We rent training aircraft to schools for crop-spraying pilots. We need a folding electric multirotor drone of the 10 litre sprayer class, without tank or spray gear, that survives beginners.

1. Volume: 1,000 a year.
2. It carries a 10 kg ballast box underneath. Our boxes are 250 mm wide and 280 mm high, including four 10 mm feet with M6 bolts on a 166 by 48 mm pattern, the long side across the aircraft.
3. Take-off mass with ballast is at most 25 kg, the limit of the schools' licence class.
4. It hovers for 0.38 hours without ballast. Batteries are changed on the field without tools.
5. Full lift is at least twice the 25 kg limit. If one rotor stops, the others must still carry the aircraft to the ground.
6. Ready to fly, it measures at most 2.3 m across the turning blades, to suit our marked training squares.
7. Folded, it stands on its own feet in a van space of 1,100 by 950 mm, 650 mm high. One person folds and opens it without tools. Arms and blades must not swing about on the road.
8. It works outdoors from -20 to 50 °C, on dry grass and dusty tracks. It is not flown in rain.
9. Students land badly. The landing gear takes three times the full weight on one side, and the aircraft stands on a 20 degree slope without tipping.
10. Anything that stands up beside or above the shell takes a 30 N knock from a hand.
11. A school can change a blade, a leg or a damaged outer arm with hand tools.

# The design

**Lift inside 2.3 metres**

At 25 kg the aircraft weighs 245 N, so full lift must reach 490 N. Four rotors within 2.3 m could be about 0.95 m across and six about 0.77 m, with nearly the same total disc area. Four would fly as long, but each motor needs nearly twice the torque, and three remaining rotors can't balance the aircraft. With six, I can throttle back the rotor opposite the dead one and land on four, giving up yaw. I take six.

The rotor axes stand 704 mm from the centre, so neighbours are also 704 mm apart. A 664 mm propeller leaves 40 mm between tips. Across the blades that makes 2 × (704 + 332) = 2,072 mm.

A direct-drive outrunner with a 62 mm stator gives 3.2 N m at its peak. At about 5,100 rpm that is 1.7 kW at the shaft. With 65% blade efficiency, momentum theory gives (1,709 × 0.65 × 0.91)^(2/3) = 101 N a rotor, or 605 N for six. I size the structure for 108 N. Loaded hover takes 41 N and about 1.3 N m, against 1.8 N m lasting.

The pieces weigh about 14.1 kg and the cables 0.4, so without ballast I estimate 14.5 kg. The ideal hover power is then about 760 W. At 42% overall efficiency I need 1.8 kW. Two 6S packs of 16 Ah in series hold 710 Wh, and nine tenths of that lasts 0.35 hours. At full power all six draw about 280 A; the packs bear 400 A. There is no main fuse, since it would stop every rotor at once. The battery plugs are the isolator.

I put each speed controller in the pod under its motor. In the body, three heavy phase leads would have to cross every hinge, and the heat would collect under the cover. Now two supply leads and one signal lead run inside the arm, with about 40 mm of slack at the pivot. Air enters through the pod's floor, passes controller and coils, and leaves under the bell, driven by vanes in its roof. The vanes are straight, so one bell serves both directions.

**Six arms into a ring**

Arms that fold downwards would need less floor, but the pods would end some 40 mm above the grass with their blades facing outwards. I fold them sideways instead. The hinges stand 325 mm from the centre, and each outer arm, 379 mm from pivot to rotor, turns 110 degrees and snaps into a clip on the next hinge. The ring measures about 955 by 850 mm. The price is an order of opening: each pod lies in front of the next hinge, so every arm is first swung part of the way out.

The hinge carries 108 N × 0.379 m = 41 N m. A cam latch would be quicker, but 0.1 mm of play over a 45 mm latch becomes 0.8 mm at the rotor. I split a threaded barrel lengthwise, one half on each side of the hinge, and screw a collar over both. Its inner cone squeezes their tips onto the tube. Five turns of 6 mm pitch lock it. The lead angle is only about 3 degrees, so friction should hold it. I estimate 38 MPa at the root of the half shell at full thrust.

The outer arm is a 30 by 27 mm carbon tube, bonded and riveted into its hinge half. The inner arm is a 32 mm extrusion in 6061 with a 1.5 mm wall. At the body's rim it sees 108 × 0.498 = 54 N m, or 51 MPa. Four lands inside it give the M3 threads their depth.

For the body, two carbon plates would need clamps under every arm and a separate well for the distribution board. One ribbed moulding in PA6-GF30 does it all. Each arm passes four bored rings, 87 mm from first to last, so the outer ring takes about 730 N. The bores are reamed after moulding, because six long slides would complicate the mould.

Blades, hinge halves, collars and clips are also moulded in PA6-GF30: 6,000 or more of each a year justify moulds, and each shape follows its parting line. Pod and clamp cap are die cast in A380, with the motor's register milled afterwards. The cover is 2 mm ASA, vacuum formed and routed. Hubs and straps are milled from 6061. Stators, magnet rings, controllers, bearings, avionics, batteries and carbon tubes are bought; bell, shaft and stator carrier are our own.

Each blade turns on an 8 mm pin and flies straight when spinning. For the road it folds back along the arm, into a foam holder. The satellite receiver with its compass stands on a mast at the nose, while the battery leads run to the tail.

**What beginners do to the legs**

Three times full weight on one skid is 736 N, or 368 N on each leg. The legs lean 20 degrees, so at the socket's mouth the lever is 139 mm and the moment 51 N m. A 20 by 1.5 mm tube in 6061 reaches 137 MPa in bending, plus 4 from the push along it. The skid is worse off. It stands on its rubber ends, and between the legs an 18 by 1.5 mm tube sees 61 N m and 206 MPa, against a yield of 240.

The tray hangs on four 100 mm posts and carries the packs above and the ballast below. Its underside is 332 mm above the ground, so a 280 mm box clears it by 52 mm. The box's 10 mm feet pass the tray's 6 mm screw heads.

Assembly starts with the body: inserts, board, cover of the well, legs and inner arms. Motors and outer arms are built separately, hung on their pivots and plugged in. Controller plate, mast, cover, tray and propellers follow.

**Against the list**

- Volume: met; every process suits 1,000 aircraft a year.
- Ballast: met, four M6 nuts on 166 by 48 mm, about 290 mm between the legs at the tray.
- Take-off mass: 24.5 kg by estimate, which leaves only 0.5 kg for stronger blade roots, catches and better packs; to be weighed.
- Hover: missed. The calculation gives 0.35 hours, and each 100 g that the blade roots and catches gain costs about 1%. Packs of 18 Ah would give 0.38, but their extra 0.5 kg brings the take-off mass to 25 kg, with nothing left for those changes. I still have to find packs that hold more per kilogram and bear 280 A, or weight to save elsewhere. With ballast I expect only about 10 minutes. Batteries come out by hand, after two plugs are pulled and two straps opened.
- Lift: missed until the blades' eyes are strong enough to fly with. The calculation gives 2.5 times 25 kg, to be tested with the new blades. Four rotors give about 400 N against 245 N, but steering on four is to be tested.
- Open width: met, 2,072 mm against 2,300.
- Folded: met, about 955 by 850 by 566 mm in a space of 1,100 by 950 by 650, without tools. The clips' grip on the road is to be tested.
- Climate: to be tested. Cold packs give less, and dust can enter the open cooling path, though the controller is potted. Cold packs would fall still further below the 0.38 hours, so each aircraft is to come with an insulated box, not in the model yet, that keeps two packs at 25 °C until take-off. With 20 mm of foam it loses about 15 W at -20 °C; its heater gives 30 W from the van's 12 V socket. A flight in frost must show how far they cool after that. For 50 °C, I still have to work out how warm packs, motors and controllers get in loaded hover, and then measure it.
- Hard landing: to be tested. Leg and skid tubes stay below yield by calculation, the skid with little to spare, but the plastic sockets and tees, and the inserts in the body, need drop tests.
- Slope: met; with the centre of mass about 415 mm up and the skids' ends 246 mm out, it tips at some 30 degrees, against the 20 asked.
- Knock: to be tested. The mast's support reaches 89 MPa at its narrowest by calculation, against a yield of about 190, but the mast's fold and the inserts in the body are unproven.
- Repair: met. A blade needs two screws. A leg is held by one screw in its socket, and comes out once the skid's two clamps are loosened and the skid is drawn off. An outer arm is slow, since cover and controller plate must come off to reach its plug.

The weak spots are mine to prove. The edge of the blade's pin hole may see 70 to 100 MPa at full power, where the material bears about 110 once, and 30 to 40 in loaded hover, around its fatigue strength. It needs a spin test before anyone flies. The eye must grow thicker and wider until hover stays well below the fatigue strength; the size is still to be worked out, and pin, hub and strap grow with it. The eye clears the hub's post by only 0.4 mm, so the pivot must move outwards too. The cast clamp ears come close to yield, so their screws are held to 0.5 N m. I estimate that the arms tilt 1.3 degrees at full thrust. And nothing warns of a loose collar. For an aircraft that must survive beginners that is a miss: the pilot must check all six. Each hinge needs a spring catch that holds the collar only when it is fully home, and a switch on it that keeps the motors from starting until all six are caught, but never stops them in flight. That adds a thin lead in each arm. Where catch and switch can sit, clear of the folding arm and the turning collar, is still to be worked out.

**Grounded until blades and collars hold**

The model that follows doesn't have the larger blade eye, the collar's catch or the better packs yet, and all three hold up its release. Flying in frost or at 50 °C also waits for its own test.

design.py (build123d, millimetres) builds the pieces and their assembly, and ends with product, the parts list, where each made piece names the folder of its shop programs. Part 1 of 3:

FILE: design.py
"""Folding six-rotor agricultural training drone, standing folded for transport."""

import functools
import math

from build123d import *


# Layout. Heights of body, arm and pod pieces count from the plane of the arms.
ARM_Z = 460
ARM_ANGLES = [240, 300, 0, 60, 120, 180]  # M1 to M6
HINGE_R, PIVOT_Y, FOLD = 325, 20, 110
OUTER_ARM = 379  # pivot to rotor axis
DRAFT, SHUT_OFF = 1.0, 3  # on walls, and where steel shuts on steel
GRIP = 0.04  # interference of plugs, bushes and shrunk sleeves
M3_CLEAR, M4_CLEAR, M6_CLEAR = 3.4, 4.5, 6.6
M3_INSERT, M4_INSERT, M6_INSERT = 4, 5.6, 8  # the holes of heat-set inserts

# Canopy
CANOPY_WALL, CANOPY_DRAFT = 2, 3
CANOPY_FLAT, EAVES_Z = 159, 29  # centre to a side wall at the eaves
SKIRT_Z, FANG_Z = -14, -22.5  # the rim between the hoods, and at their ends
SKIRT_R, FANG_R, HOOD_R, CANOPY_FOOT = 168, 198, 203, -45
HOOD_ROOT = 132
# On an arm along +x, inside the blends: where the top of a corner hood and of a side hood starts, and the flare of a hood into the walls
CORNER_RIDGE, SIDE_RIDGE = [(134, 14, 48.5)], [(156, 0, 46.5), (134, 0, 48)]
FLARE_AT, FLARE_R, FLARE_ARC, FLARE_DEPTH = (197, 64), 44, (210, 54), 14
HOOD_HALF, HOOD_Z, NOTCH_R = 20, 37, 19.5
ROOF_BLEND, CROWN_BLEND, HOOD_BLEND = 6, 9, 4
ROOF = [(112, 0, 52.5), (154, 0, 43)]  # a quarter, inside the blends
SHOULDER = [(116, 0, 53), (81, 112, 47), (57, 126, 47), (0, 143, 42), (68, 0, 64), (111, 111, 28), (86, 152.7, 28.7)]  # it steps down to the roof on both sides
CROWN = [(67, 0, 61), (0, 130, 39), (35, 12, 81), (16, 32, 81)]
KEEL = [(44, 0, 56), (0, 139, 39), (28, 0, 81), (0, 64, 81)]
BLOCK_AT = (147, 52)  # canopy fixings: toward a side wall and along it
BLOCK_H, BLOCK_PAD, BLOCK_GUIDE = 6, (-30, -5), 4.5  # height, the bonded face along the wall, and the bore that leads the screw to it

# Centre body
BODY_FLAT, BODY_HALF, BODY_WALL, RIB, WEB = 154, 23, 2.8, 2.2, 2.6
WELL_FLAT, SOCKET_D, SOCKET_END, SOCKET_WALL_END, PASSAGE_D = 80, 38, 206, 166, 27
RING_RIBS = (110, 132)
BULKHEADS, BULKHEAD_T, SOCKET_PASSAGE = (81.4, 116, 141.5, 165, 203.4), 4, 24  # the first four carry the well's wall, both ring ribs and the rim across the arm
SOCKET_SCREWS, SCREW_SEAT = ((129, 1), (188, 1), (99, -1), (153, -1)), 20.5  # radius and side
CORNER_R, CORNER_ANGLES = 95, (30, 150, 210, 330)
BOARD_SCREW_R, BOARD_Z, BOARD_T, BOARD_FLAT, SPOKE_TOP = 56, -4, 2, 56, 9
BOSS_D, LEG_BOSS_D, POST_BOSS_D = 9.5, 11.5, 15
TONGUE_SCREWS = [(0, -110), (0, -132)]
BRACKET_SCREWS = [(-32, 110), (32, 110), (0, 129)]
UNDER_SCREWS = TONGUE_SCREWS + BRACKET_SCREWS
LEAD_HOLES, LEAD_HOLE_D = [(-16, -142), (-14, 99)], 10  # a signal plug passes
ANTENNAS, ANTENNA_D, ANTENNA_SEAT = [(-88, -90), (88, -90)], 6, -5  # outboard of the batteries' way in

# Inner arm and hinge, from the pivot's station on the arm
INNER_D, INNER_WALL, INNER_START, TUBE_STOP = 32, 1.5, 84, -8
LAND_T, LAND_W, LAND_BLEND = 3, 6, 0.5  # four lands inside the inner tube take its threads
INNER_PLAY, SEAT_PLAY, LEAD_IN = 0.25, 0.1, 0.6  # round the extruded tube, round drawn tubes
SLEEVE_R, SLEEVE_END, SLEEVE_SCREWS, SLEEVE_RINGS = 19.2, -55, (-45, -21), (-53.5, -38.5, -27.5)
FLANGE_X, FLANGE_Y, LUG_R, LUG_BACK = 4, -21.5, 7, -15
LUG_IN, LUG_OUT, BUSH_D, BUSH_FLANGE = 13, 19, 9, (10.5, 1)
PIVOT_D, PIVOT_BORE, KNUCKLE_R, KNUCKLE_HALF = 5, 5.1, 5.5, 12.75
SHELL_R, SHELL_END, SHELL_SPLIT, TIP_LENGTH, TIP_R = 17.8, 52.5, 1, 6, 16
THREAD_R, THREAD_PITCH, THREAD_CREST, THREAD_PLAY = 19.3, 6, 1.2, 0.25
THREAD_START = 18  # the first turn crosses the half shell here
SADDLE_START, SADDLE_STOP, CRADLE_START = 4.8, 7, 6.9
RIVETS, RIVET_D, RIVET_HOLE, RIVET_HEAD, RIVET_SINK = (13.5, 41), 3.2, 3.3, 6, 6.6  # two sunk blind rivets clock the tube in its saddle and hold it there
TUBE_D, TUBE_WALL = 30, 1.5
COLLAR_L, COLLAR_R, COLLAR_RIB_R, COLLAR_RIBS, COLLAR_NOSE_R, COLLAR_BORE = 49, 22.2, 24, 32, 18.6, 30.8
COLLAR_THREAD_L, COLLAR_CONE, COLLAR_LOCKED = 31, 37, 9
CLIP_SCREW, CLIP_T, CLIP_SHIFT, CLIP_ROOT, EAR_HALF, EAR_R = (1, -28.5), 11, -2, 15.1, 11, 5
JAW_T, JAW_BARB, JAW_ROOT, JAW_SLIT = 3, 1.6, 24, 2.4  # glass-filled jaws of 16 N/mm, strained 0.75%, let go at 8 to 12 N on the pod; braking at 0.8 g asks 6.2 N
JAW_SEAT = TUBE_D / 2 - 0.02  # the jaws touch the tube
CLIP_ANGLE = FOLD - 60 - 90  # square to the neighbour's folded tube
CLIP_REACH = ((HINGE_R * math.cos(math.radians(FOLD - 90)) + PIVOT_Y * math.sin(math.radians(FOLD - 90)) + PIVOT_Y)
              - (HINGE_R + CLIP_SCREW[0]) * math.cos(math.radians(CLIP_ANGLE)) - CLIP_SCREW[1] * math.sin(math.radians(CLIP_ANGLE)))

# Pod and motor, about the rotor axis
POD_D, POD_BORE, POD_TOP, POD_BOTTOM, POD_FLOOR = 75, 70, 12, -12, (-9.5, -7.5)
CLAMP_R, CLAMP_START, CLAMP_STOP, CLAMP_GAP = 18, -82, -40, 0.3
CLAMP_SCREWS = [(x, y) for x in (-74, -65) for y in (-21.5, 21.5)]
CLAMP_EAR_R, CAP_SEAT, POD_EAR = 4, 10.5, -11  # the screws, tightened to 0.5 N m, bend the ears across the gap, so these are deep
EAR_CORE = (4.4, -6)  # the pod's ears are cored from below up to their threads: diameter and top
CLAMP_PAD, CLAMP_WEB = (-81, -54, -20, 20), 3  # the pad that ties the ears to the shell; how far a web between the bosses stands outside the screws
INDEX_X, INDEX_HOLE = -58, 3.1  # a screw from below enters the tube: it sets the rotor upright and keeps the pod on
CARRIER_Z, CARRIER_TOP, CARRIER_SCREW_R, CARRIER_SEAT = 8, 11.5, 30, 3.5
TOWER_D, TOWER_TOP, TOWER_SHOULDER, TOWER_BORE = 26, 32, 29, 19.5
BEARING = (10, 22, 6)  # 6900 with C3 clearance
BEARING_SEAT, SHAFT_D, SHAFT_SEAT = BEARING[1] - 0.01, BEARING[0] - 0.01, BEARING[0] + 0.04  # outer rings pressed (M7), the shaft slides (g6) and is pressed into the bell
PRELOAD_GAP = 0.8  # for a wave spring, 1.6 high when free, that takes up the stack's tolerance and preloads both bearings through their balls: nothing stands between the inner rings
PHASE_X, PHASE_GROMMET, PHASE_D = -28, (8, 11, 13), 3.5  # where the 14 AWG phase leads pass the carrier; bore, groove, rim
PHASE_PLUG, PHASE_PLUG_AT, PHASE_NOSE = (12, 18, 4.5), (15, 0), 5  # lies on the controller, and the carrier keeps it in
STATOR_D, STATOR_Z, STATOR_SLOTS, MAGNETS, RING_D, RING_Z = 62, (16.5, 31.5), 24, 28, 70, (15.5, 32.5)
BELL_Z, BELL_TOP, BELL_ROOF, BELL_BOSS, BELL_BOSS_R, BELL_CHAMFER = 14, 39, 36.8, 33.5, 17, 1.5
# Cooling air enters by slots in the pod's floor, passes the controller, rises through carrier and stator, is thrown out by vanes in the bell,
# comes down between the coils and leaves under the bell's skirt: 340 mm2 at the narrowest
INLETS, INLET_W = ((21.5, 25), (26, 23), (30.5, 16)), 3  # distance from the middle and length, on both sides
AIR_R, AIR_WINDOWS, AIR_SPOKE, SPOKE_Z, BAFFLE = (14.9, 19.5), 6, 3.5, 14.5, (21.2, 16)  # the baffle, radius and top, keeps used air from going round again
VANES, VANE_W, VANE_Z, YOKE_R, COIL_END = 12, 2.6, 34.3, 22, 2
SHAFT_HEAD, SHAFT_END, GROOVE_Z = (14, 2), 4.5, (6.45, 7.5)
ESC, ESC_SCREWS = (46, 36, 10), [(0, -14.5), (0, 14.5)]
LAMP_AT, LAMP_D = 28.5, 7

# Propeller
HUB_W, HUB_TOP, HUB_EAR_TOP, HUB_EAR_R, HUB_SQUARE = 18, 43.3, 42, 4, 20
BLADE_PIVOT, PIN_D, PIN_L, POST_X, POST_R, POST_TOP = 34, 8, 20, 20.5, 3.6, 54.5
STRAP_TOP, STRAP_RIB_TOP, STRAP_RIB_W, STRAP_CHAMFERS, PIN_SEAT = 59, 61.5, 12, (0.6, 0.8), 4.8
STRAP_WAIST = (38, 10)  # between the screws the strap is only as wide as its rib: length and width of the slot that cuts it so
ROOT_T, ROOT_R, WASHER_T = 9, 9.5, 0.5
BLADE_Z = POST_TOP - WASHER_T - ROOT_T / 2
FRICTION_CORD = 1.5  # an O-ring on the pin, squeezed by a fifth under the lower washer, presses the root against the strap
# distance from the pivot, leading edge, trailing edge, pitch angle, thickness
BLADE_ROWS = [(2, 9.1, -9.1, 0, 6), (14, 12, -12, 4, 6), (24, 14, -15.5, 12, 5.8), (40, 15.5, -20.5, 19, 5.2), (58, 17, -25, 20, 4.3),
              (85, 18, -24.5, 18, 4), (130, 18, -20.5, 14, 3.6), (185, 17, -16, 11, 3), (240, 15, -11.5, 9, 2.5), (275, 10.5, -8.5, 8, 2), (298, 4, -7, 7, 1.6)]
# share of the chord, and share of the thickness there in the aerofoil and in the neck
BLADE_SHARES = [(0, 0, 0), (0.04, 0.42, 0.6), (0.14, 0.8, 0.92), (0.33, 1, 1), (0.6, 0.8, 1), (0.85, 0.38, 0.7), (1, 0, 0)]
NECK_BLEND, NECK_EDGE = (14, 46), 5  # the solid neck turns into the aerofoil between these distances; the land on its edges
NECK_DROP = 1  # the neck lies low, nearly flush with the eye's underside, so that the blade's pull bends it against the thrust
EYE_CORE, EYE_CORE_FLOOR = (6.4, 100, 2), 1  # the eye is cored from above, under its washer, on the side that the pin doesn't load: radius, arc and width
BLADE_EDGE, BLADE_SWING = 0.8, 105  # the land on both edges; how far from spread a blade meets its post
HOLDER_T, HOLDER_SLOT = 12, (6.5, 35, 42, 54.5)  # slots and webs as wide as the foam is thick
HOLDER_HALF = [(0, 67), (47, 69), (52, 34), (43, -6), (32, -36), (22, -36), (12, -12), (0, -6)]
HOLDER_GRIP, HOLDER_CORNER, SLOT_CORNER = 29, 4, 2

COLLAR_AT = [55, 59, 186, 161, 106, 46]
HOLDER_AT = [113, 147, 161, 138, 160, 120]
HUB_TURN = [-3.5, 2.5, 0.5, -2.5, -1.5, 5]
HOLDER_LEAN = [-12, 10, -5, -9, 2, 10]
BLADE_SHIFT = [5, -1.5, 1.5, -1.5, 1.5, -1.5]
WRAP_SPAN, WRAP_T = (105, 262), 0.2

# Landing gear
LEG_D, LEG_WALL, LEG_LEAN, LEG_Y, LEG_X = 20, 1.5, 20, 62, 120
SKID_D, SKID_Z, SKID_L = 18, 15, 492
SKID_X = LEG_X + (ARM_Z - BODY_HALF - SKID_Z) * math.tan(math.radians(LEG_LEAN))
LEG_SPAN = (ARM_Z - BODY_HALF - SKID_Z) / math.cos(math.radians(LEG_LEAN))
LEG_TOP, LEG_FOOT = 10, 12  # the tube's ends, from the body and from the skid's axis
LEG_L = round(LEG_SPAN) - LEG_TOP - LEG_FOOT
LEG_SOCKET_D, LEG_SOCKET_L, LEG_SCREW, LEG_SEAT, LEG_FLANGE_T = 28.6, 42, 32, 13.4, 4.5
LEG_BOLTS, LEG_TOE = [(4, -19.5), (4, 19.5), (-22, 9), (-22, -9)], (15, 0)  # the flange's toe bears on a boss of the body
LEG_FLANGE = [(-28, -19), (3, -26), (11, -24.5), (20, -8), (20, 8), (11, 24.5), (3, 26), (-28, 19)]
LEG_GUSSETS, GUSSET_T, GUSSET_DEPTH = [((-11, 0), (-25, 0)), ((-5, 11), (-25, 16)), ((-5, -11), (-25, -16))], 3.6, 28  # on both sides of each inboard bolt
TEE_D, TEE_L, TEE_H, TEE_SCREW, TEE_EAR, TEE_NECK, TEE_SEAT = 24, 44, 40, (16, 33), 5.5, 26, 12.7
CAP_D, CAP_L, CAP_END = 30, 42, 4

# Tray, plates and mast
PLATE_T, TRAY_T = 2, 2.5
POST_L, POST_FLATS, POST_STUD = 100, 10, 12
TRAY, TRAY_CORNER = (186, 274), (8, 12, 4)  # its corners are cut off across and along, and rounded
BATTERY, STRAP_Y, STRAP_W, STRAP_T = (74, 180, 65), 68, 20, 1.5
PAD = (60, 40, 1.5)  # a rubber pad lies under each end of a pack and turns up at its stop
STOP_Y, STOP_W, STOP_H = BATTERY[1] / 2 + PAD[2] + 0.5, 30, 8.75  # a lanced tab stands before and behind each pack
STRAP_SLOT, TRAY_WINDOW = (STRAP_W + 6, 5), (50, 30)
PAYLOAD_NUTS, CLINCH_HOLE = [(x, y) for x in (-83, 83) for y in (-24, 24)], 8.7  # four M6 beside the posts take ballast or a tank from below
MAIN_STUD, MAIN_LEAD, MAIN_D, LUG = (12, 14), (12, 0), 8, (12, 2, 9.5, 14)  # the 6 AWG leads: their bolts, where they leave the well; palm, thickness, barrel, height of a lug
BRACKET_W, BRACKET_Y, BRACKET_DROP, PLUG_X, PLUG_Z = 120, (104.5, 140), 52, 29, -46
GROMMET, QS10, QS10_SCREW, QS10_FLANGE, QS10_ENDS = (MAIN_D, 13, 17), (36, 17), 23, 2.5, (-16, 14, 32)  # bore, groove (a lug passes), rim; plug body; its back, mouth and the mate's end
PLUG_WINDOW, LAMP_SLOT, BRACKET_CORNER = (QS10[0] + 0.6, QS10[1] + 0.6), (12, 4.5), 3  # a signal plug passes the slot
TONGUE_W, TONGUE_Y, TONGUE_T, TONGUE_SPARE = 28, (-102, -203), 4, (-8, -196)  # a spare hole lies beside the foot
MAST_Y, MAST_TURN, FOOT, FOOT_SCREW = -186, -48, (36, 12, 4), 12.5
MAST_D, MAST_TOP, GPS_D, GPS_T, GPS_SOCKET = 8, 122, 51, 13, 6
MAST_PIVOT, MAST_FORK, MAST_SLOT, MAST_TONGUE = 10, 13, 3, (6, 3, 5)  # the fold
MAST_FLOOR = MAST_PIVOT - MAST_TONGUE[1] - 0.03  # the tongue stops on it upright and lying
MAST_PITCH, MAST_THREAD, MAST_NUT, NUT_SKIRT = 0.75, 21, (11, 18), 11.5
MAST_LEAD, MAST_NOTCH = (6, -174), 4.5  # open to the side, so that the lead is laid in with its plug on
STATUS_LAMP_Z = -66
CONTROLLER, MODULE, MODULE_X = (40, 54, 16), (30, 44, 13), 43
SIGNAL_PLUG, SIGNAL_Z = (2.6, 16, 8), 33
XT60, XT60_PINS, XT30, XT30_PINS = (15.6, 8.4, 7.2), 39, (10.4, 5.2, 5), 46  # width, height, pitch; the pins' radius on the board


def polar(radius, angle):
    return radius * math.cos(math.radians(angle)), radius * math.sin(math.radians(angle))


def spun(point, angle):
    """A point turned about Z."""
    x, y = point[:2]
    c, s = polar(1, angle)
    return (x * c - y * s, x * s + y * c, *point[2:])


def slope(angle):
    return math.tan(math.radians(angle))


def oblong(x0, x1, y0, y1):
    return [(x0, y0), (x1, y0), (x1, y1), (x0, y1)]


def strip(a, b, width):
    """The corners of a band from a to b."""
    x, y = polar(width / 2, math.degrees(math.atan2(b[1] - a[1], b[0] - a[0])) + 90)
    return [(p[0] + s * x, p[1] + s * y) for p, s in ((a, -1), (b, -1), (b, 1), (a, 1))]


def hexagon(flat, turn=0):
    return [polar(flat / math.cos(math.radians(30)), turn + a) for a in range(0, 360, 60)]


def mirrored(half):
    """An outline from its half on +x."""
    return [*half, *((-x, y) for x, y in reversed(half) if x)]


def prism(outline, start, end, lean=0.0, radius=0.0, plane=Plane.XY, mode=Mode.ADD):
    """Extrudes an outline (corners, or a sketch) from start to end along the plane's normal, narrowing by lean, its draft."""
    with BuildPart(mode=Mode.PRIVATE) as tool:
        with BuildSketch() as sketch:
            if isinstance(outline, list):
                Polygon(*outline, align=None)
            else:
                add(outline)
            if radius:
                fillet(sketch.vertices(), radius)
        extrude(amount=abs(end - start))
        if lean:
            draft(tool.faces().filter_by(lambda f: abs(f.normal_at().Z) < 0.5), Plane.XY, lean)
    add(plane.offset(start) * (tool.part if end > start else tool.part.mirror(Plane.XY)), mode=mode)


def peg(d, start, end, at=((0, 0),), lean=0.0, plane=Plane.XY, mode=Mode.ADD):
    """Round bosses from start to end along the plane's normal, narrowing by lean, their draft."""
    length = abs(end - start)
    one = Solid.make_cone(d / 2, d / 2 - length * slope(lean), length) if lean else Solid.make_cylinder(d / 2, length)
    add([plane * (Pos(x, y, start) * Rot(180 * (end < start), 0, 0) * one) for x, y in at], mode=mode)


def hole(d, start, end, at=((0, 0),), lean=0.0, plane=Plane.XY):
    peg(d, start, end, at, lean, plane, Mode.SUBTRACT)


def lead_in(d, at, way, plane=Plane.XY, mode=Mode.SUBTRACT):
    """The chamfer at the mouth of a bore that runs from at, along the plane's normal or against it."""
    peg(d + 2 * LEAD_IN, at, at + 2 * way * LEAD_IN, lean=45, plane=plane, mode=mode)


def turned(profile, plane=Plane.XY, mode=Mode.ADD):
    """Revolves (radius, height) corners about the plane's normal; a third number rounds that corner."""
    with BuildPart(mode=Mode.PRIVATE) as tool:
        with BuildSketch(Plane.XZ) as section:
            Polygon(*(corner[:2] for corner in profile), align=None)
            for r, z, *blend in profile:
                if blend:
                    fillet(section.vertices().sort_by_distance((r, z))[0], *blend)
        revolve(axis=Axis.Z)
    add(plane * tool.part, mode=mode)


ALONG_X = Plane.YZ
ALONG_Y = Plane(origin=(0, 0, 0), x_dir=(1, 0, 0), z_dir=(0, 1, 0))  # its second axis is -z


# ---- Canopy


def quartered(points):
    return list({(sx * x, sy * y, z) for x, y, z in points for sx in (-1, 1) for sy in (-1, 1)})


def facets(plan, eaves, ridges, blend):
    """A faceted lump: drafted walls under the plan's corners, a roof up to the ridge points, and every crease rounded by the blend."""
    with BuildPart(mode=Mode.PRIVATE) as lump:
        foot = Wire.make_polygon(plan).offset_2d((eaves - CANOPY_FOOT) * slope(CANOPY_DRAFT), kind=Kind.INTERSECTION).vertices() if plan else []
        ConvexPolyhedron(sorted([*((x, y, eaves) for x, y in plan), *((v.X, v.Y, CANOPY_FOOT) for v in foot), *ridges]))
    return offset(lump.solid(), blend, kind=Kind.ARC, mode=Mode.PRIVATE).solid()


@functools.cache
def canopy_skin(inset=0.0):
    """The outside of the canopy as one solid that reaches well below its rim; with the wall as inset, its inside."""
    end, half, top = HOOD_R - HOOD_BLEND - 1.5, HOOD_HALF - HOOD_BLEND, HOOD_Z - HOOD_BLEND

    def taper(x0, y0, x1, y1):
        return [(x0, -y0), (x1, -y1), (x1, y1), (x0, y0)]

    def hood(angle):
        ridge = {(x, s * y, z) for x, y, z in (CORNER_RIDGE if angle % 180 else SIDE_RIDGE) for s in (-1, 1)}
        return facets([spun(p, angle) for p in taper(HOOD_ROOT, half + 6, end, half)], top, [spun(p, angle) for p in ridge], HOOD_BLEND - inset)

    def flare(angle, side):
        """Carries the wall and its rounded eaves round the inside corner to the side of a hood."""
        r, crest, lean = FLARE_R + inset, EAVES_Z + ROOF_BLEND - inset, slope(CANOPY_DRAFT)
        start = FLARE_ARC[0] if side > 0 else -sum(FLARE_ARC)
        axis = Axis(spun((FLARE_AT[0], side * FLARE_AT[1], 0), angle), (0, 0, 1))
        across = Plane(axis.position, x_dir=(*polar(1, angle + start), 0), z_dir=(*polar(1, angle + start - 90), 0))
        with BuildSketch(across, mode=Mode.PRIVATE) as section:
            Polygon((r - (EAVES_Z - CANOPY_FOOT) * lean, CANOPY_FOOT), (r + FLARE_DEPTH, CANOPY_FOOT), (r + FLARE_DEPTH, crest), (r + (crest - EAVES_Z) * lean, crest), align=None)
            fillet(section.vertices().group_by(Axis.Y)[-1].sort_by(Axis.X)[0], ROOF_BLEND - inset)
        return revolve(section.sketch, axis, FLARE_ARC[1], mode=Mode.PRIVATE)

    with BuildPart() as skin:
        add(facets(hexagon(CANOPY_FLAT - ROOF_BLEND), EAVES_Z, quartered(ROOF), ROOF_BLEND - inset))
        add(facets([], 0, quartered(SHOULDER), ROOF_BLEND - inset))
        add(facets([], 0, quartered(CROWN), CROWN_BLEND - inset))
        add(facets([], 0, quartered(KEEL), CROWN_BLEND - inset))
        add([hood(angle) for angle in ARM_ANGLES])
        add([flare(angle, side) for angle in ARM_ANGLES for side in (-1, 1)])
    return skin.part


def make_canopy():
    with BuildPart() as canopy:
        add(canopy_skin())
        add(canopy_skin(CANOPY_WALL), mode=Mode.SUBTRACT)
        turned([(0, 2 * CANOPY_FOOT), (0, SKIRT_Z), (SKIRT_R, SKIRT_Z), (FANG_R, FANG_Z), (2 * HOOD_R, FANG_Z), (2 * HOOD_R, 2 * CANOPY_FOOT)], mode=Mode.SUBTRACT)
        with BuildSketch(mode=Mode.PRIVATE) as notch:
            Circle(NOTCH_R)
            Rectangle(2 * NOTCH_R, -CANOPY_FOOT, align=(Align.CENTER, Align.MAX))
        with PolarLocations(0, len(ARM_ANGLES)):
            prism(notch.sketch, HOOD_R - 12, HOOD_R + 10, plane=ALONG_X, mode=Mode.SUBTRACT)
    return canopy.part


def make_canopy_block():
    """Takes an insert from below. It is screwed to the body, which locates it, while the canopy is bonded to it. Its origin is on the body's top face."""
    wall = CANOPY_FLAT - ROOF_BLEND + (ROOF_BLEND - CANOPY_WALL) / math.cos(math.radians(CANOPY_DRAFT)) + (EAVES_Z - BODY_HALF) * slope(CANOPY_DRAFT) - BLOCK_AT[0] - 0.05
    with BuildPart() as block:
        prism(oblong(wall - 3, wall, *BLOCK_PAD), 0, BLOCK_H, CANOPY_DRAFT)
        prism(strip((0, 0), (wall - 1.5, BLOCK_PAD[1] - 5), 3), 0, BLOCK_H, DRAFT)
        peg(9, 0, BLOCK_H, lean=DRAFT)
        hole(M3_INSERT, 0, BLOCK_H)
    return block.part


# ---- Centre body and what it carries

CORNERS = [polar(CORNER_R, a) for a in CORNER_ANGLES]
BOARD_SCREWS = [polar(BOARD_SCREW_R, a) for a in CORNER_ANGLES]
BLOCK_PLACES = [(spun(BLOCK_AT, a + 30), a + 30) for a in ARM_ANGLES]
LEG_PADS = [[(sx * (LEG_X + x), sy * LEG_Y + y) for x, y in LEG_BOLTS] for sx in (-1, 1) for sy in (-1, 1)]

LEG_TOES = [(sx * (LEG_X + LEG_TOE[0]), sy * LEG_Y) for sx in (-1, 1) for sy in (-1, 1)]
INSERT_HOLES = [(M3_INSERT, 1, CORNERS), (M6_INSERT, -1, CORNERS), (M4_INSERT, -1, sum(LEG_PADS, []) + LEG_TOES), (M3_INSERT, -1, UNDER_SCREWS)]  # diameter, side, places; the toes' bosses are only cored


def ribs(lines, end):
    """Drafted ribs from the web to the height end."""
    with BuildPart(mode=Mode.PRIVATE) as made:
        for a, b in lines:
            prism(strip(a, b, RIB), 0, end, 0.75)
    add(made.part)


def rib_grid(angles, rings):
    """The ribs between two arms: one from the well's corner to the rim, and rings that end on the sockets."""
    lines = []
    for angle in angles:
        lines.append((polar(CORNER_R, angle), polar(BODY_FLAT - 1.4, angle)))
        lines += [(spun((r, -r * slope(30) + 20), angle), spun((r, r * slope(30) - 20), angle)) for r in rings]
    return lines


def leg_ties():
    """A short rib from each boss of a leg to the next ring ribs, where it doesn't stand on one."""
    lines = []
    for pad, toe, angle in zip(LEG_PADS, LEG_TOES, (210, 150, 330, 30)):
        for r, along in (spun(p, -angle) for p in (*pad, toe)):
            if min(abs(r - ring) for ring in RING_RIBS) > LEG_BOSS_D / 2:
                lines.append([spun((end, along), angle) for end in (RING_RIBS if r < RING_RIBS[1] else (RING_RIBS[1], r))])
    return lines


def band_zones(inset=0.0):
    """Along a socket on +x: the stretch between two bulkheads as a drafted slab, and the side on which its band lies."""
    zones = []
    for k, (x0, x1) in enumerate(zip(BULKHEADS, BULKHEADS[1:])):
        side, reach = -(-1) ** k, BODY_HALF + 2
        lean, x0, x1 = side * reach * slope(0.75), x0 + inset, x1 - inset
        with BuildPart(mode=Mode.PRIVATE) as slab:
            prism([(x0 + lean, -reach), (x1 - lean, -reach), (x1 + lean, reach), (x0 - lean, reach)], -SOCKET_D, SOCKET_D, plane=ALONG_Y)
        zones.append((slab.part, side))
    return zones


def socket_room():
    """Between the bulkheads: the inside of each band, which the reamer just clears, and the window opposite it."""
    rooms, bore = [], INNER_D + INNER_PLAY + 0.1
    for slab, side in band_zones(BULKHEAD_T / 2):
        with BuildPart(mode=Mode.PRIVATE) as room:
            wide = bore / 2 + 2 * BODY_HALF * slope(0.75)
            with BuildSketch(ALONG_X):
                Circle(bore / 2)
                Polygon((bore / 2, 0), (-bore / 2, 0), (-wide, -side * 2 * BODY_HALF), (wide, -side * 2 * BODY_HALF), align=None)
            extrude(amount=2 * SOCKET_END)
            add(slab, mode=Mode.INTERSECT)
        rooms.append(room.part)
    return rooms


@functools.cache
def body_moulding():
    """A web between the arm sockets, a rim, ring ribs on both faces, and a well for the distribution board."""
    top, flank = BODY_HALF - 0.5, SOCKET_D / 2 + 0.2
    with BuildPart() as body:
        for end in (BODY_HALF, -BODY_HALF):
            prism(hexagon(BODY_FLAT), 0, end, 0.75)
            prism(hexagon(BODY_FLAT - BODY_WALL + 0.6), end, math.copysign(WEB / 2, end), 0.75, mode=Mode.SUBTRACT)
        for end in (BODY_HALF, -BODY_HALF):
            prism(hexagon(WELL_FLAT + BODY_WALL, 30), 0, end, 0.75)
        for end in (top, -top):
            ribs(rib_grid(range(30, 390, 60), RING_RIBS), end)
        ribs(leg_ties(), -top)
        peg(BOSS_D + 2.5, 0, BODY_HALF, [p for p, _ in BLOCK_PLACES], 0.75)
        peg(LEG_BOSS_D, 0, -BODY_HALF, sum(LEG_PADS, []) + LEG_TOES, 0.75)
        peg(BOSS_D, 0, -BODY_HALF, UNDER_SCREWS, 0.75)
        peg(ANTENNA_D + 4, 0, ANTENNA_SEAT, ANTENNAS, DRAFT)
        with BuildPart(mode=Mode.PRIVATE) as socket:
            peg(SOCKET_D, WELL_FLAT + 1, SOCKET_END, plane=ALONG_X)
            for r, side in SOCKET_SCREWS:
                peg(BOSS_D, 0, side * SCREW_SEAT, [(r, 0)], 2)
            for end in (top, -top):
                for x in BULKHEADS[:-1]:
                    prism(oblong(max(x - BULKHEAD_T / 2 - 0.6, WELL_FLAT + 1), x + BULKHEAD_T / 2 + 0.6, -flank, flank), 0, end, 0.75)
                for s in (-1, 1):
                    prism(oblong(WELL_FLAT + 1, SOCKET_WALL_END, s * (flank - BODY_WALL - 0.2), s * flank), 0, end, 0.75)
            for s in (-1, 1):
                prism(oblong(SOCKET_WALL_END - 1, SOCKET_END, s * (flank - BODY_WALL - 0.2), s * flank), 0, -12, 0.75)
            prism([(SOCKET_END - 0.1, 0), (SOCKET_END - 0.6, -SOCKET_D / 2 - 1), (SOCKET_END + 1, -SOCKET_D / 2 - 1), (SOCKET_END + 1, SOCKET_D / 2 + 1), (SOCKET_END - 0.6, SOCKET_D / 2 + 1)], -SOCKET_D, SOCKET_D, plane=ALONG_Y, mode=Mode.SUBTRACT)
        with PolarLocations(0, len(ARM_ANGLES)):
            add(socket.part)
        for end in (BODY_HALF, -BODY_HALF):
            prism(hexagon(WELL_FLAT + 0.3, 30), end, 0, 0.75, mode=Mode.SUBTRACT)
        # spokes that carry the board
        for end in (SPOKE_TOP, BOARD_Z):
            peg(7, 0, end, BOARD_SCREWS, DRAFT)
        for end in (SPOKE_TOP, BOARD_Z + 1.5):
            ribs([(polar(BOARD_SCREW_R, a), polar(CORNER_R, a)) for a in CORNER_ANGLES], end)
        peg(BOSS_D + 1.5, 0, BODY_HALF, CORNERS, 0.75)
        peg(POST_BOSS_D, 0, -BODY_HALF, CORNERS, 0.75)
        room = socket_room()
        with PolarLocations(0, len(ARM_ANGLES)):
            add(room, mode=Mode.SUBTRACT)
        for r, side in SOCKET_SCREWS:
            hole(M3_CLEAR + 0.2, side * SCREW_SEAT, side * 12, [polar(r, a) for a in ARM_ANGLES], DRAFT)
        hole(2.5, BOARD_Z, SPOKE_TOP, BOARD_SCREWS, 0.6)
        for d, side, places in INSERT_HOLES:
            hole(d, side * BODY_HALF, side * (BODY_HALF - 1.7 * d), places)
            hole(d, side * (BODY_HALF - 1.7 * d), side * WEB / 2, places, DRAFT)
        hole(BLOCK_GUIDE, BODY_HALF, -WEB / 2, [p for p, _ in BLOCK_PLACES], 0.6)
        hole(LEAD_HOLE_D, -WEB, WEB, LEAD_HOLES)
        hole(ANTENNA_D, ANTENNA_SEAT, WEB, ANTENNAS)
    return body.part


def make_centre_body():
    """One ribbed moulding; each socket is bored through its bulkheads, and the well's wall is drilled for the arm's plug."""
    with BuildPart() as body:
        add(body_moulding())
        for angle in ARM_ANGLES:
            along = Plane(origin=(0, 0, 0), x_dir=(*polar(1, angle + 90), 0), z_dir=(*polar(1, angle), 0))
            hole(INNER_D + INNER_PLAY, SOCKET_END, BULKHEADS[1] - BULKHEAD_T, plane=along)
            hole(SOCKET_PASSAGE, BULKHEADS[0] + BULKHEAD_T, BULKHEADS[0] - BULKHEAD_T, plane=along)
            lead_in(INNER_D + INNER_PLAY + 0.6, SOCKET_END, -1, along)
    return body.part


def plate(outline, thickness, radius, holes=(), slots=()):
    """A flat plate on z = 0: holes as (diameter, places), slots as (length, width, angle, places)."""
    with BuildPart() as made:
        with BuildSketch() as sketch:
            Polygon(*outline, align=None)
            fillet(sketch.vertices(), radius)
            for d, places in holes:
                with Locations(*places):
                    Circle(d / 2, mode=Mode.SUBTRACT)
            for length, width, angle, places in slots:
                with Locations(*places):
                    SlotOverall(length, width, rotation=angle, mode=Mode.SUBTRACT)
        extrude(amount=thickness)
    return made.part


def make_controller_plate():
    """Bridges the well, with a vent at each end."""
    x, y = round(CORNERS[0][0]) + 7, round(CORNERS[0][1]) + 7
    return plate(oblong(-x, x, -y, y), PLATE_T, 5, [(M3_CLEAR, CORNERS)], [(50, 10, 90, [(-70, 0), (70, 0)])])


def make_well_cover():
    """Closes the well from below."""
    return plate(hexagon(WELL_FLAT + 9, 30), PLATE_T, 8, [(M6_CLEAR, CORNERS), (GROMMET[1], [(s * MAIN_LEAD[0], MAIN_LEAD[1]) for s in (-1, 1)])])


STOPS = [(sx * BATTERY[0] / 2, sy) for sx in (-1, 1) for sy in (-1, 1)]  # the middle of a pack, and which end
STOP_ROOT, STOP_L = STOP_Y + TRAY_T / 2, STOP_H + TRAY_T / 2  # of the tab's middle plane
STRAP_SLOTS = [(sx * (BATTERY[0] + 2), sy * STRAP_Y) for sx in (-1, 1) for sy in (-1, 1)]
TRAY_WINDOWS = [(middle, end * TRAY_WINDOW[1]) for middle, end in STOPS]


def make_battery_tray():
    t, (x, y), (across, along, radius) = TRAY_T, (size / 2 for size in TRAY), TRAY_CORNER
    with BuildPart(mode=Mode.PRIVATE) as tab:
        with BuildSketch(ALONG_X) as section:
            Polygon((STOP_Y + 2 * t, 0), (STOP_Y + 2 * t, t), (STOP_Y + t, t), (STOP_Y + t, t + STOP_H), (STOP_Y, t + STOP_H), (STOP_Y, 0), align=None)
            fillet(section.vertices().sort_by_distance((STOP_Y, 0))[0], t / 2)
        extrude(amount=STOP_W / 2, both=True)
    with BuildPart() as tray:
        add(plate(mirrored([(x - across, -y), (x, along - y), (x, y - along), (x - across, y)]), t, radius, [(M6_CLEAR, CORNERS), (CLINCH_HOLE, PAYLOAD_NUTS)], [(*STRAP_SLOT, 90, STRAP_SLOTS), (*TRAY_WINDOW, 0, TRAY_WINDOWS)]))
        with Locations(*[Location((middle, 0, 0), 90 - 90 * end) for middle, end in STOPS]):
            prism(oblong(-STOP_W / 2, STOP_W / 2, STOP_ROOT - STOP_L, STOP_ROOT), 0, t, mode=Mode.SUBTRACT)
            add(tab.part)
    return tray.part


MAST_SCREWS = [(x, MAST_Y + y) for x, y in (polar(s * FOOT_SCREW, MAST_TURN) for s in (-1, 1))]


def make_mast_tongue():
    notch = (TONGUE_W - 2 * MAST_LEAD[0] + MAST_NOTCH, MAST_NOTCH, 0, [(TONGUE_W / 2, MAST_LEAD[1])])
    return plate(oblong(-TONGUE_W / 2, TONGUE_W / 2, TONGUE_Y[1], TONGUE_Y[0]), TONGUE_T, 2, [(M3_CLEAR, [*TONGUE_SCREWS, *MAST_SCREWS, TONGUE_SPARE])], [notch])


def make_plug_bracket():
    """Bent sheet under the tail, for the two battery plugs. In the body's coordinates, its top face on z = 0."""
    t, back, (w, h) = PLATE_T, BRACKET_Y[1], PLUG_WINDOW
    with BuildPart() as bracket:
        with BuildSketch(ALONG_X.offset(-BRACKET_W / 2)) as section:
            Polygon((BRACKET_Y[0], 0), (back, 0), (back, -BRACKET_DROP), (back - t, -BRACKET_DROP), (back - t, -t), (BRACKET_Y[0], -t), align=None)
            fillet(section.vertices().sort_by_distance((back, 0))[0], 2 * t)
            fillet(section.vertices().sort_by_distance((back - t, -t))[0], t)
        extrude(amount=BRACKET_W)
        fillet(bracket.edges().filter_by(Axis.Z).group_by(Axis.Y)[0] + bracket.edges().filter_by(Axis.Y).group_by(Axis.Z)[0], BRACKET_CORNER)
        hole(M3_CLEAR, 0, -t, BRACKET_SCREWS)
        with BuildSketch(ALONG_Y.offset(back)):
            with Locations((0, -STATUS_LAMP_Z - BODY_HALF)):
                SlotOverall(*LAMP_SLOT)
        extrude(amount=-t, mode=Mode.SUBTRACT)
        for x in (-PLUG_X, PLUG_X):
            drop = -PLUG_Z - BODY_HALF
            prism(oblong(x - w / 2, x + w / 2, drop - h / 2, drop + h / 2), back - t, back, radius=1, plane=ALONG_Y, mode=Mode.SUBTRACT)
            hole(M3_CLEAR, back - t, back, [(x + s * QS10_SCREW, drop) for s in (-1, 1)], plane=ALONG_Y)
    return bracket.part


MAIN_STUDS = [(s * MAIN_STUD[0], MAIN_STUD[1]) for s in (-1, 1)]


def make_distribution_board():
    """Bare board, underside on z = 0: a flat toward each arm."""
    pins = [spun((XT60_PINS, s * XT60[2] / 2), a) for a in ARM_ANGLES for s in (-1, 1)]
    return plate(hexagon(BOARD_FLAT, 30), BOARD_T, 6, [(3.2, BOARD_SCREWS), (6.4, MAIN_STUDS), (2.7, pins), (1.7, [(s * XT30[2] / 2, XT30_PINS) for s in (-1, 1)])])


# ---- Mast


def make_mast_foot():
    """A bar with two sunk screws and a fork."""
    length, width, height = FOOT
    with BuildPart() as foot:
        prism(oblong(-length / 2, length / 2, -width / 2, width / 2), 0, height, radius=2)
        peg(MAST_D, height, MAST_FORK)
        for s in (-1, 1):
            prism(oblong(s * FOOT_SCREW - 4, s * FOOT_SCREW + 4, -3.5, 3.5), height, height - 1.5, radius=2.5, mode=Mode.SUBTRACT)
        hole(M3_CLEAR, 0, height, [(s * FOOT_SCREW, 0) for s in (-1, 1)])
        with Locations(Rot(0, 0, -MAST_TURN)):
            prism(oblong(-MAST_SLOT / 2, MAST_SLOT / 2, -MAST_D, MAST_D), MAST_FORK, MAST_FLOOR, mode=Mode.SUBTRACT)
            hole(2, -MAST_D, MAST_D, [(0, MAST_PIVOT)], plane=ALONG_X)
    return foot.part


def make_mast():
    """A rod with an M8 x 0.75 thread above a flat tongue for the fork: round in front, with a square heel behind, so that it folds only forward. z = 0 is the foot's underside."""
    width, below, above = MAST_TONGUE
    with BuildPart() as mast:
        peg(MAST_D, MAST_PIVOT + above, MAST_TOP)
        prism(oblong(0.05 - MAST_SLOT / 2, MAST_SLOT / 2 - 0.05, -width / 2, width / 2), MAST_PIVOT - below, MAST_PIVOT + above)
        fillet(mast.edges().filter_by(Axis.X).group_by(Axis.Z)[0].sort_by(Axis.Y)[0], below)
        chamfer(mast.edges().group_by(Axis.Z)[-1], 0.3)
        hole(2, -MAST_D, MAST_D, [(0, MAST_PIVOT)], plane=ALONG_X)
    return mast.part


def mast_nut_profile():
    r, length = MAST_NUT[0] / 2, MAST_NUT[1]
    return [(MAST_D / 2 + 0.35, 0), (r - 0.4, 0), (r, 0.4), (r, length - 5), (r - 0.6, length), (MAST_D / 2, length), (MAST_D / 2, NUT_SKIRT), (MAST_D / 2 + 0.05, NUT_SKIRT), (MAST_D / 2 + 0.05, 0.3)]


def make_mast_nut():
    """Screwed down the mast, M8 x 0.75, its skirt goes over the fork and keeps the mast upright."""
    with BuildPart() as nut:
        turned(mast_nut_profile())
    return nut.part


# ---- Arm


def thread_turn(root, crest, width, start, sweep_by, angle):
    """Part of a turn of the collar's right-hand thread about X: it starts at x = start, at that angle from +y toward +z."""
    flank = (crest - root) * slope(30)
    with BuildPart(mode=Mode.PRIVATE) as turn:
        with BuildLine() as path:
            Helix(THREAD_PITCH, THREAD_PITCH * sweep_by / 360, root)
        with BuildSketch(Plane.XZ):
            Polygon((root, -width / 2 - flank), (crest, -width / 2), (crest, width / 2), (root, width / 2 + flank), align=None)
        sweep(path=path.line, is_frenet=True)
    return turn.part.rotate(Axis.Z, angle).transform_shape(ALONG_X.offset(start).reverse_transform)


def half_shell(side, start, turns):
    """One half of the threaded barrel that the collar squeezes onto the tube, on +y or -y."""
    span, cradle = 156, PASSAGE_D / 2 - 0.5
    with BuildPart(mode=Mode.PRIVATE) as shell:
        turned([(cradle, start), (SHELL_R, start), (SHELL_R, SHELL_END - TIP_LENGTH), (TIP_R, SHELL_END), (cradle, SHELL_END)], ALONG_X)
        prism(oblong(0, 60, side * SHELL_SPLIT, -side * 30), -30, 30, mode=Mode.SUBTRACT)
        middle = THREAD_START + THREAD_PITCH / 2 * (side > 0)
        add([thread_turn(SHELL_R - 0.4, THREAD_R, THREAD_CREST, middle + THREAD_PITCH * (k - span / 720), span, 90 - side * 90 - span / 2) for k in range(turns)])
    add(shell.part)


def inner_section():
    """A round extrusion with a land inside at the top, the bottom and both sides."""
    r = INNER_D / 2
    with BuildSketch(mode=Mode.PRIVATE) as section:
        with BuildSketch(mode=Mode.PRIVATE) as bore:
            Circle(r - INNER_WALL)
            with PolarLocations(r, 4):
                Rectangle(2 * LAND_T, LAND_W, mode=Mode.SUBTRACT)
            fillet(bore.vertices(), LAND_BLEND)
        Circle(r)
        add(bore.sketch, mode=Mode.SUBTRACT)
    return section.sketch


def make_inner_tube():
    """From the pivot's station; tapped M3 for the hinge half and the body."""
    with BuildPart() as tube:
        prism(inner_section(), INNER_START - HINGE_R, TUBE_STOP, plane=ALONG_X)
        for plane in (Plane.XY, ALONG_Y):
            hole(3, -INNER_D, INNER_D, [(x, 0) for x in SLEEVE_SCREWS], plane=plane)
        for r, side in SOCKET_SCREWS:
            hole(3, 0, side * INNER_D, [(r - HINGE_R, 0)])
    return tube.part


def lug_outline():
    """The flange and the lug, seen from above; the front face leans a degree for the slide."""
    with BuildSketch(mode=Mode.PRIVATE) as lug:
        Polygon((-FLANGE_X, FLANGE_Y), (FLANGE_X + 0.4, FLANGE_Y), (FLANGE_X - 0.4, PIVOT_Y), (0, PIVOT_Y + LUG_R), (LUG_BACK, PIVOT_Y + LUG_R), (LUG_BACK, 9), (-FLANGE_X, -4), align=None)
        with Locations((0, PIVOT_Y)):
            Circle(LUG_R)
        fillet(lug.vertices().sort_by_distance((LUG_BACK, PIVOT_Y + LUG_R))[0], 3)
    return lug.sketch


KNUCKLE_ROOM = oblong(-6.2, 12, -LUG_IN - 0.2, LUG_IN + 0.2), 32, 9
LUG_CORE = oblong(-12.6, -8.4, -LUG_IN, LUG_IN), 32, 18.6
# outline and floor of each pocket between the ribs of lugs and flange
LUG_POCKETS = [([(-13, 25), (-13, 20.8), (-6.6, 20.8), (-5.4, 25)], 15.6), ([(-13, 17.2), (-13, 12.6), (-8.2, 15), (-8.2, 17.2)], 13), ([(-12.2, 10), (-8.2, 6.4), (-4, 13.6), (-5.6, 15.2)], 16.8),
               ([(-6.8, 3.8), (-2.6, -1.2), (-1.6, 13.2), (-2.4, 13.4)], 16.5), ([(-0.6, -7), (2.2, -7), (2, 13.4), (0.2, 13.2)], 15.8), (oblong(-2, 2.2, -14, -9), 12.4), (oblong(-2, 2.2, -19.3, -15.8), 1.3)]
# The clip's ear carries the neighbour's folded arm. It leaves the flange at the flange's full width, so that a wall stands on each side of its pocket
EAR = [(FLANGE_X - 1, FLANGE_Y + 5), (1 - FLANGE_X, FLANGE_Y + 5),
       *((CLIP_SCREW[0] + x, CLIP_SCREW[1] + y) for x, y in (spun(p, CLIP_ANGLE) for p in [(-EAR_R - 3, 0), (-3, -EAR_R), (EAR_R, -EAR_R), (EAR_R, EAR_R - 1.5)]))]
EAR_POCKET, EAR_FLOOR = oblong(-2, 2.2, FLANGE_Y - 3.6, FLANGE_Y), 1.3

@functools.cache
def inner_hinge_moulding():
    with BuildPart() as hinge:
        rings = [p for x in SLEEVE_RINGS for p in ((SLEEVE_R, x - 1), (SLEEVE_R + 1, x - 0.6), (SLEEVE_R + 1, x + 0.6), (SLEEVE_R, x + 1))]
        turned([(0, SLEEVE_END), (SLEEVE_R, SLEEVE_END), *rings, (SLEEVE_R, 0), (0, 0)], ALONG_X)
        prism(oblong(-14.2, 14.2, -14.2, 14.2), SLEEVE_END + 1.5, 0, plane=ALONG_X)  # its corners stand out as four long ribs
        for s in (-1, 1):
            prism(lug_outline(), 0, s * LUG_OUT, 0.6)
            prism(EAR, 0, s * EAR_HALF, 0.6)
            peg(8, 0, s * SCREW_SEAT, [(x, 0) for x in SLEEVE_SCREWS], 2)
            peg(8, 0, s * SCREW_SEAT, [(x, 0) for x in SLEEVE_SCREWS], 2, ALONG_Y)
            peg(12.5, 0, s * (SLEEVE_R + 1.1), [(sum(SLEEVE_SCREWS) / 2, 0)], 2)
        half_shell(-1, FLANGE_X - 1, 4)
        hole(TUBE_D + SEAT_PLAY, CRADLE_START, SHELL_END, plane=ALONG_X)
        hole(INNER_D - 0.2, SLEEVE_END, TUBE_STOP, lean=0.6, plane=ALONG_X)
        lead_in(INNER_D + INNER_PLAY, SLEEVE_END, 1, ALONG_X)
        hole(PASSAGE_D, TUBE_STOP, CRADLE_START, lean=0.6, plane=ALONG_X)
        for room in (KNUCKLE_ROOM, LUG_CORE):
            prism(*room, 0.75, plane=ALONG_Y, mode=Mode.SUBTRACT)
        for s in (-1, 1):
            for pocket, floor in LUG_POCKETS:
                prism(pocket, s * (SLEEVE_R + 0.3), s * floor, DRAFT, mode=Mode.SUBTRACT)
            hole(BUSH_D - 0.4, s * LUG_OUT, s * LUG_IN, [(0, PIVOT_Y)], DRAFT)
            hole(BUSH_FLANGE[0] + 0.3, s * LUG_OUT, s * (LUG_OUT - BUSH_FLANGE[1]), [(0, PIVOT_Y)], DRAFT)
            hole(3, s * EAR_HALF, 0, [CLIP_SCREW], DRAFT)
            prism(EAR_POCKET, s * EAR_HALF, s * EAR_FLOOR, DRAFT, mode=Mode.SUBTRACT)
    return hinge.part


def make_inner_hinge():
    """Sleeve, lugs, threaded half shell and the ear for the clip."""
    with BuildPart() as hinge:
        add(inner_hinge_moulding())
        hole(INNER_D + INNER_PLAY, SLEEVE_END, TUBE_STOP, plane=ALONG_X)
        hole(BUSH_D, -LUG_OUT, LUG_OUT, [(0, PIVOT_Y)])
        hole(3.2, -EAR_HALF, EAR_HALF, [CLIP_SCREW])
        for plane in (Plane.XY, ALONG_Y):
            hole(M3_CLEAR, -SCREW_SEAT, SCREW_SEAT, [(x, 0) for x in SLEEVE_SCREWS], plane=plane)
    return hinge.part


@functools.cache
def saddle_moulding():
    with BuildPart() as saddle:
        with BuildSketch(mode=Mode.PRIVATE) as knuckle:
            Polygon((-1, 14.8), (SADDLE_START + 0.4, 10.5), (8, 10.5), (8, 18.5), (2.8, 24.2), align=None)
            with Locations((0, PIVOT_Y)):
                Circle(KNUCKLE_R)
        for s in (-1, 1):
            prism(knuckle.sketch, 0, s * KNUCKLE_HALF, 0.6)
        chamfer(saddle.edges().group_by(Axis.Z)[0] + saddle.edges().group_by(Axis.Z)[-1], 0.4)
        half_shell(1, SADDLE_START, 3)
        hole(TUBE_D + 0.15, SADDLE_STOP, SHELL_END, plane=ALONG_X)  # the glue line
        hole(PASSAGE_D, -KNUCKLE_R, SADDLE_STOP, plane=ALONG_X)
        for s in (-1, 1):
            hole(PIVOT_BORE - 0.3, s * KNUCKLE_HALF, 0, [(0, PIVOT_Y)], 0.6)
            hole(2.6, s * KNUCKLE_HALF, s * 1.2, [(4.4, 16.5)], 0.6)
    return saddle.part


def make_hinge_saddle():
    """The outer hinge half: a threaded half shell with its knuckle. Its cradle is abraded and primed, then bonded and riveted to the tube."""
    with BuildPart() as saddle:
        add(saddle_moulding())
        hole(PIVOT_BORE, -KNUCKLE_HALF, KNUCKLE_HALF, [(0, PIVOT_Y)])
        hole(RIVET_HOLE, SHELL_R, 0, [(x, 0) for x in RIVETS], plane=ALONG_Y)
        hole(RIVET_SINK, SHELL_R, SHELL_R - 2, [(x, 0) for x in RIVETS], 45, ALONG_Y)
    return saddle.part


COLLAR_MOUTH = SHELL_R + 0.55
COLLAR_WAIST = COLLAR_MOUTH - COLLAR_CONE * slope(0.5)
COLLAR_ROOT = THREAD_R + THREAD_PLAY


@functools.cache
def collar_moulding():
    """Along Z from its mouth. The cone near the nose meets the tips of both half shells."""
    nose, rise = COLLAR_L - 8, (SHELL_R - TIP_R) / TIP_LENGTH
    grip = SHELL_END - TIP_LENGTH - COLLAR_LOCKED
    with BuildPart() as collar:
        turned([(0, 0), (COLLAR_R, 0), (COLLAR_R - nose * slope(0.5), nose), (COLLAR_NOSE_R, COLLAR_L), (0, COLLAR_L)])
        with BuildPart(mode=Mode.PRIVATE) as rib:
            prism(oblong(COLLAR_R - 2, COLLAR_RIB_R, -1.4, 1.4), 0, nose + 2, 0.6)
            prism([(COLLAR_RIB_R + 1, 4 - nose), (COLLAR_R - 2.5, -nose - 2.5), (COLLAR_RIB_R + 1, -nose - 3)], -2, 2, plane=ALONG_Y, mode=Mode.SUBTRACT)
        with PolarLocations(0, COLLAR_RIBS):
            add(rib.part)
        turned([(0, 0), (COLLAR_MOUTH + 0.6, 0), (COLLAR_MOUTH, 0.6), (COLLAR_WAIST, grip - (COLLAR_WAIST - SHELL_R) / rise),
                (COLLAR_BORE / 2, grip + (SHELL_R - COLLAR_BORE / 2) / rise), (COLLAR_BORE / 2 + 0.05, COLLAR_L), (0, COLLAR_L)], mode=Mode.SUBTRACT)
    return collar.part


def make_lock_collar():
    with BuildPart() as collar:
        add(collar_moulding())
        turned(oblong(0, COLLAR_ROOT + 0.1, COLLAR_THREAD_L, COLLAR_CONE - 1), mode=Mode.SUBTRACT)
        for k in range(-1, 5):
            groove = thread_turn(SHELL_R - 0.2, COLLAR_ROOT, THREAD_CREST + THREAD_PLAY, (THREAD_START - COLLAR_LOCKED) % THREAD_PITCH + THREAD_PITCH * k, 360, 180)
            add(groove.transform_shape(ALONG_X.forward_transform), mode=Mode.SUBTRACT)
    return collar.part


@functools.cache
def clip_moulding():
    """X runs from its screw to the tube that it holds, Y through its thickness. Two springy jaws, each with a barb and a lead-in."""
    seat, tube = JAW_SEAT, CLIP_REACH
    barb_z = TUBE_D / 2 - JAW_BARB
    barb_x = tube + math.sqrt(seat ** 2 - barb_z ** 2)
    outside, root = seat + JAW_T, tube - JAW_ROOT
    half = [(-EAR_R, EAR_HALF + 0.15), (-EAR_R, CLIP_ROOT), (14, CLIP_ROOT), (root - 6, outside), (tube + 1, outside - 0.1), (barb_x + 0.4, barb_z + JAW_T), (tube + 13.6, outside + 0.6), (tube + 15.5, outside - 1.6), (barb_x + 1, barb_z),
            (barb_x, barb_z), (tube, seat), (root, seat), (root, seat - JAW_SLIT), (tube - 12, seat - JAW_SLIT), (tube - 9, 8)]
    with BuildSketch(mode=Mode.PRIVATE) as side:
        Polygon((EAR_R + 0.15, EAR_HALF + 0.15), *half, *((x, -z) for x, z in reversed(half)), (EAR_R + 0.15, -EAR_HALF - 0.15), align=None)
        with Locations((tube, 0)):
            Circle(seat - 0.01, mode=Mode.SUBTRACT)
    with BuildPart() as clip:
        for s in (-1, 1):
            prism(side.sketch, CLIP_SHIFT, CLIP_SHIFT + s * CLIP_T / 2, 0.6, plane=ALONG_Y)
        for s in (-1, 1):
            for x, top in ((8, 12.6), (18.5, 13.5), (29, 15)):
                for z in (-1, 1):
                    prism(oblong(x, x + 8.6, z, z * top), CLIP_SHIFT + s * CLIP_T / 2, CLIP_SHIFT + s * 1.3, 1, plane=ALONG_Y, mode=Mode.SUBTRACT)
            prism(mirrored([(9.8, root - 0.6), (9.8, tube - seat + 1), (5, tube - seat - 2), (0, tube - seat - 2.4)]),
                  CLIP_SHIFT + s * CLIP_T / 2, CLIP_SHIFT + s * 1.3, 1, plane=Plane(origin=(0, 0, 0), x_dir=(0, 0, 1), z_dir=(0, 1, 0)), mode=Mode.SUBTRACT)
    return clip.part


def make_stowage_clip():
    with BuildPart() as clip:
        add(clip_moulding())
        hole(3.2, -CLIP_ROOT, CLIP_ROOT)
    return clip.part


# ---- Pod and motor

CARRIER_SCREWS = [polar(CARRIER_SCREW_R, a) for a in range(45, 360, 90)]
HUB_SCREWS = [(x * HUB_SQUARE / 2, y * HUB_SQUARE / 2) for x in (-1, 1) for y in (-1, 1)]
POD_STOCK = 0.5


def clamp_ears(end):
    """A pad on each side of the tube, with a boss at each screw and a web between the bosses."""
    (x0, _), (x1, y) = CLAMP_SCREWS[0], CLAMP_SCREWS[-1]
    start, pad_top = math.copysign(CLAMP_GAP, end), end - math.copysign(0.5, end)
    prism(oblong(*CLAMP_PAD), start, pad_top, 2)
    prism(oblong(x0, x1, -y - CLAMP_WEB, y + CLAMP_WEB), start, pad_top, 2)
    peg(2 * CLAMP_EAR_R + 0.6, start, end, CLAMP_SCREWS, 2)


def cradle(end):
    """The tube's seat in one half of the clamp, with draft on its stop."""
    with BuildPart(mode=Mode.PRIVATE) as seat:
        peg(TUBE_D, CLAMP_START - 1, 0, plane=ALONG_X)
        prism(oblong(CLAMP_START - 2, CLAMP_STOP + 0.6, -30, 30), -math.copysign(1, end), end, 2, mode=Mode.INTERSECT)
    add(seat.part, mode=Mode.SUBTRACT)


@functools.cache
def pod_casting():
    """The tub for the controller, with the lower half of the tube clamp, and fins and air inlets in its floor."""
    r, bore = POD_D / 2, POD_BORE / 2 - POD_STOCK
    with BuildPart() as pod:
        peg(2 * CLAMP_R, CLAMP_START, CLAMP_STOP + 3, plane=ALONG_X)
        prism(oblong(CLAMP_START, CLAMP_STOP + 3, -30, 30), -CLAMP_GAP, -30, SHUT_OFF, mode=Mode.INTERSECT)
        clamp_ears(POD_EAR)
        peg(BOSS_D, -10, -SCREW_SEAT, [(INDEX_X, 0)], 2)
        prism(mirrored([(CLAMP_R - 1, -58), (26, -22)]), -CLAMP_GAP, POD_FLOOR[0] + 0.5, 2, plane=Plane.XY.rotated((0, 0, -90)))
        turned([(0, POD_FLOOR[0]), (r - 3, POD_FLOOR[0]), (r - 2.6, POD_BOTTOM), (r - 1, POD_BOTTOM), (r - 0.3, POD_BOTTOM + 1), (r, -CLAMP_GAP), (r - 0.3, POD_TOP), (0, POD_TOP)])
        for y in range(-10, 11, 5):
            prism(oblong(-24, 21, y - 1, y + 1), POD_FLOOR[0], POD_BOTTOM, 4)
        turned([(0, POD_FLOOR[1]), (bore - 0.8, POD_FLOOR[1]), (bore, POD_TOP), (0, POD_TOP)], mode=Mode.SUBTRACT)
        with BuildSketch(mode=Mode.PRIVATE) as boss:
            Circle(6)
            Rectangle(5.5, 12, align=(Align.MIN, Align.CENTER))
        with PolarLocations(CARRIER_SCREW_R, len(CARRIER_SCREWS), 45):
            prism(boss.sketch, POD_FLOOR[1], CARRIER_Z + POD_STOCK, 2)
        cradle(-CLAMP_R)
        prism(oblong(CLAMP_STOP - 2, -30, -9.5, 9.5), POD_TOP, POD_FLOOR[1] + 0.5, 2, mode=Mode.SUBTRACT)
        hole(7.6, POD_BOTTOM, CARRIER_SEAT, CARRIER_SCREWS, 2)
        hole(EAR_CORE[0], POD_EAR, EAR_CORE[1], CLAMP_SCREWS, 4)
        hole(LAMP_D + 0.1, *POD_FLOOR, [(LAMP_AT, 0)])
        for y, length in INLETS:
            for s in (-1, 1):
                prism(oblong(-length / 2, length / 2, s * y - INLET_W / 2, s * y + INLET_W / 2), POD_FLOOR[1], POD_FLOOR[0], 3, 1.2, mode=Mode.SUBTRACT)
    return pod.part


def make_pod_base():
    with BuildPart() as pod:
        add(pod_casting())
        hole(POD_BORE, POD_TOP, CARRIER_Z)
        hole(M3_CLEAR, CARRIER_SEAT, CARRIER_Z, CARRIER_SCREWS)
        hole(M3_CLEAR, *POD_FLOOR, ESC_SCREWS)
        hole(3, 0, EAR_CORE[1], CLAMP_SCREWS)
        hole(3, 0, -SCREW_SEAT, [(INDEX_X, 0)])
    return pod.part


@functools.cache
def cap_casting():
    end = -POD_D / 2 - 0.5
    with BuildPart() as cap:
        turned([(0, CLAMP_START), (CLAMP_R, CLAMP_START), (CLAMP_R, CLAMP_START + 3), (CLAMP_R - 0.7, CLAMP_START + 4), (CLAMP_R - 0.7, end), (0, end)], ALONG_X)
        prism(oblong(CLAMP_START, end, -30, 30), CLAMP_GAP, 30, SHUT_OFF, mode=Mode.INTERSECT)
        clamp_ears(CAP_SEAT)
        cradle(CLAMP_R)
        hole(2 * 9.5, CLAMP_STOP - 1, end, plane=ALONG_X)
        for x in (-66, -54):
            prism(oblong(x - 2, x + 2, -6, 6), CLAMP_R, 10, 3, 1.8, mode=Mode.SUBTRACT)
        hole(M3_CLEAR + 0.8, 0, CAP_SEAT, CLAMP_SCREWS, 2)
    return cap.part


def make_clamp_cap():
    """The upper half of the tube clamp, with two windows."""
    return cap_casting()


# The carrier's upper face between its rim and the stator's shoulder, left as cast
CARRIER_FACE = [(BAFFLE[0] + 0.2, CARRIER_TOP), BAFFLE, (AIR_R[1] + 0.2, BAFFLE[1]), (AIR_R[1] + 0.1, SPOKE_Z), (TOWER_SHOULDER / 2, SPOKE_Z)]
CARRIER_STOCK = 0.5
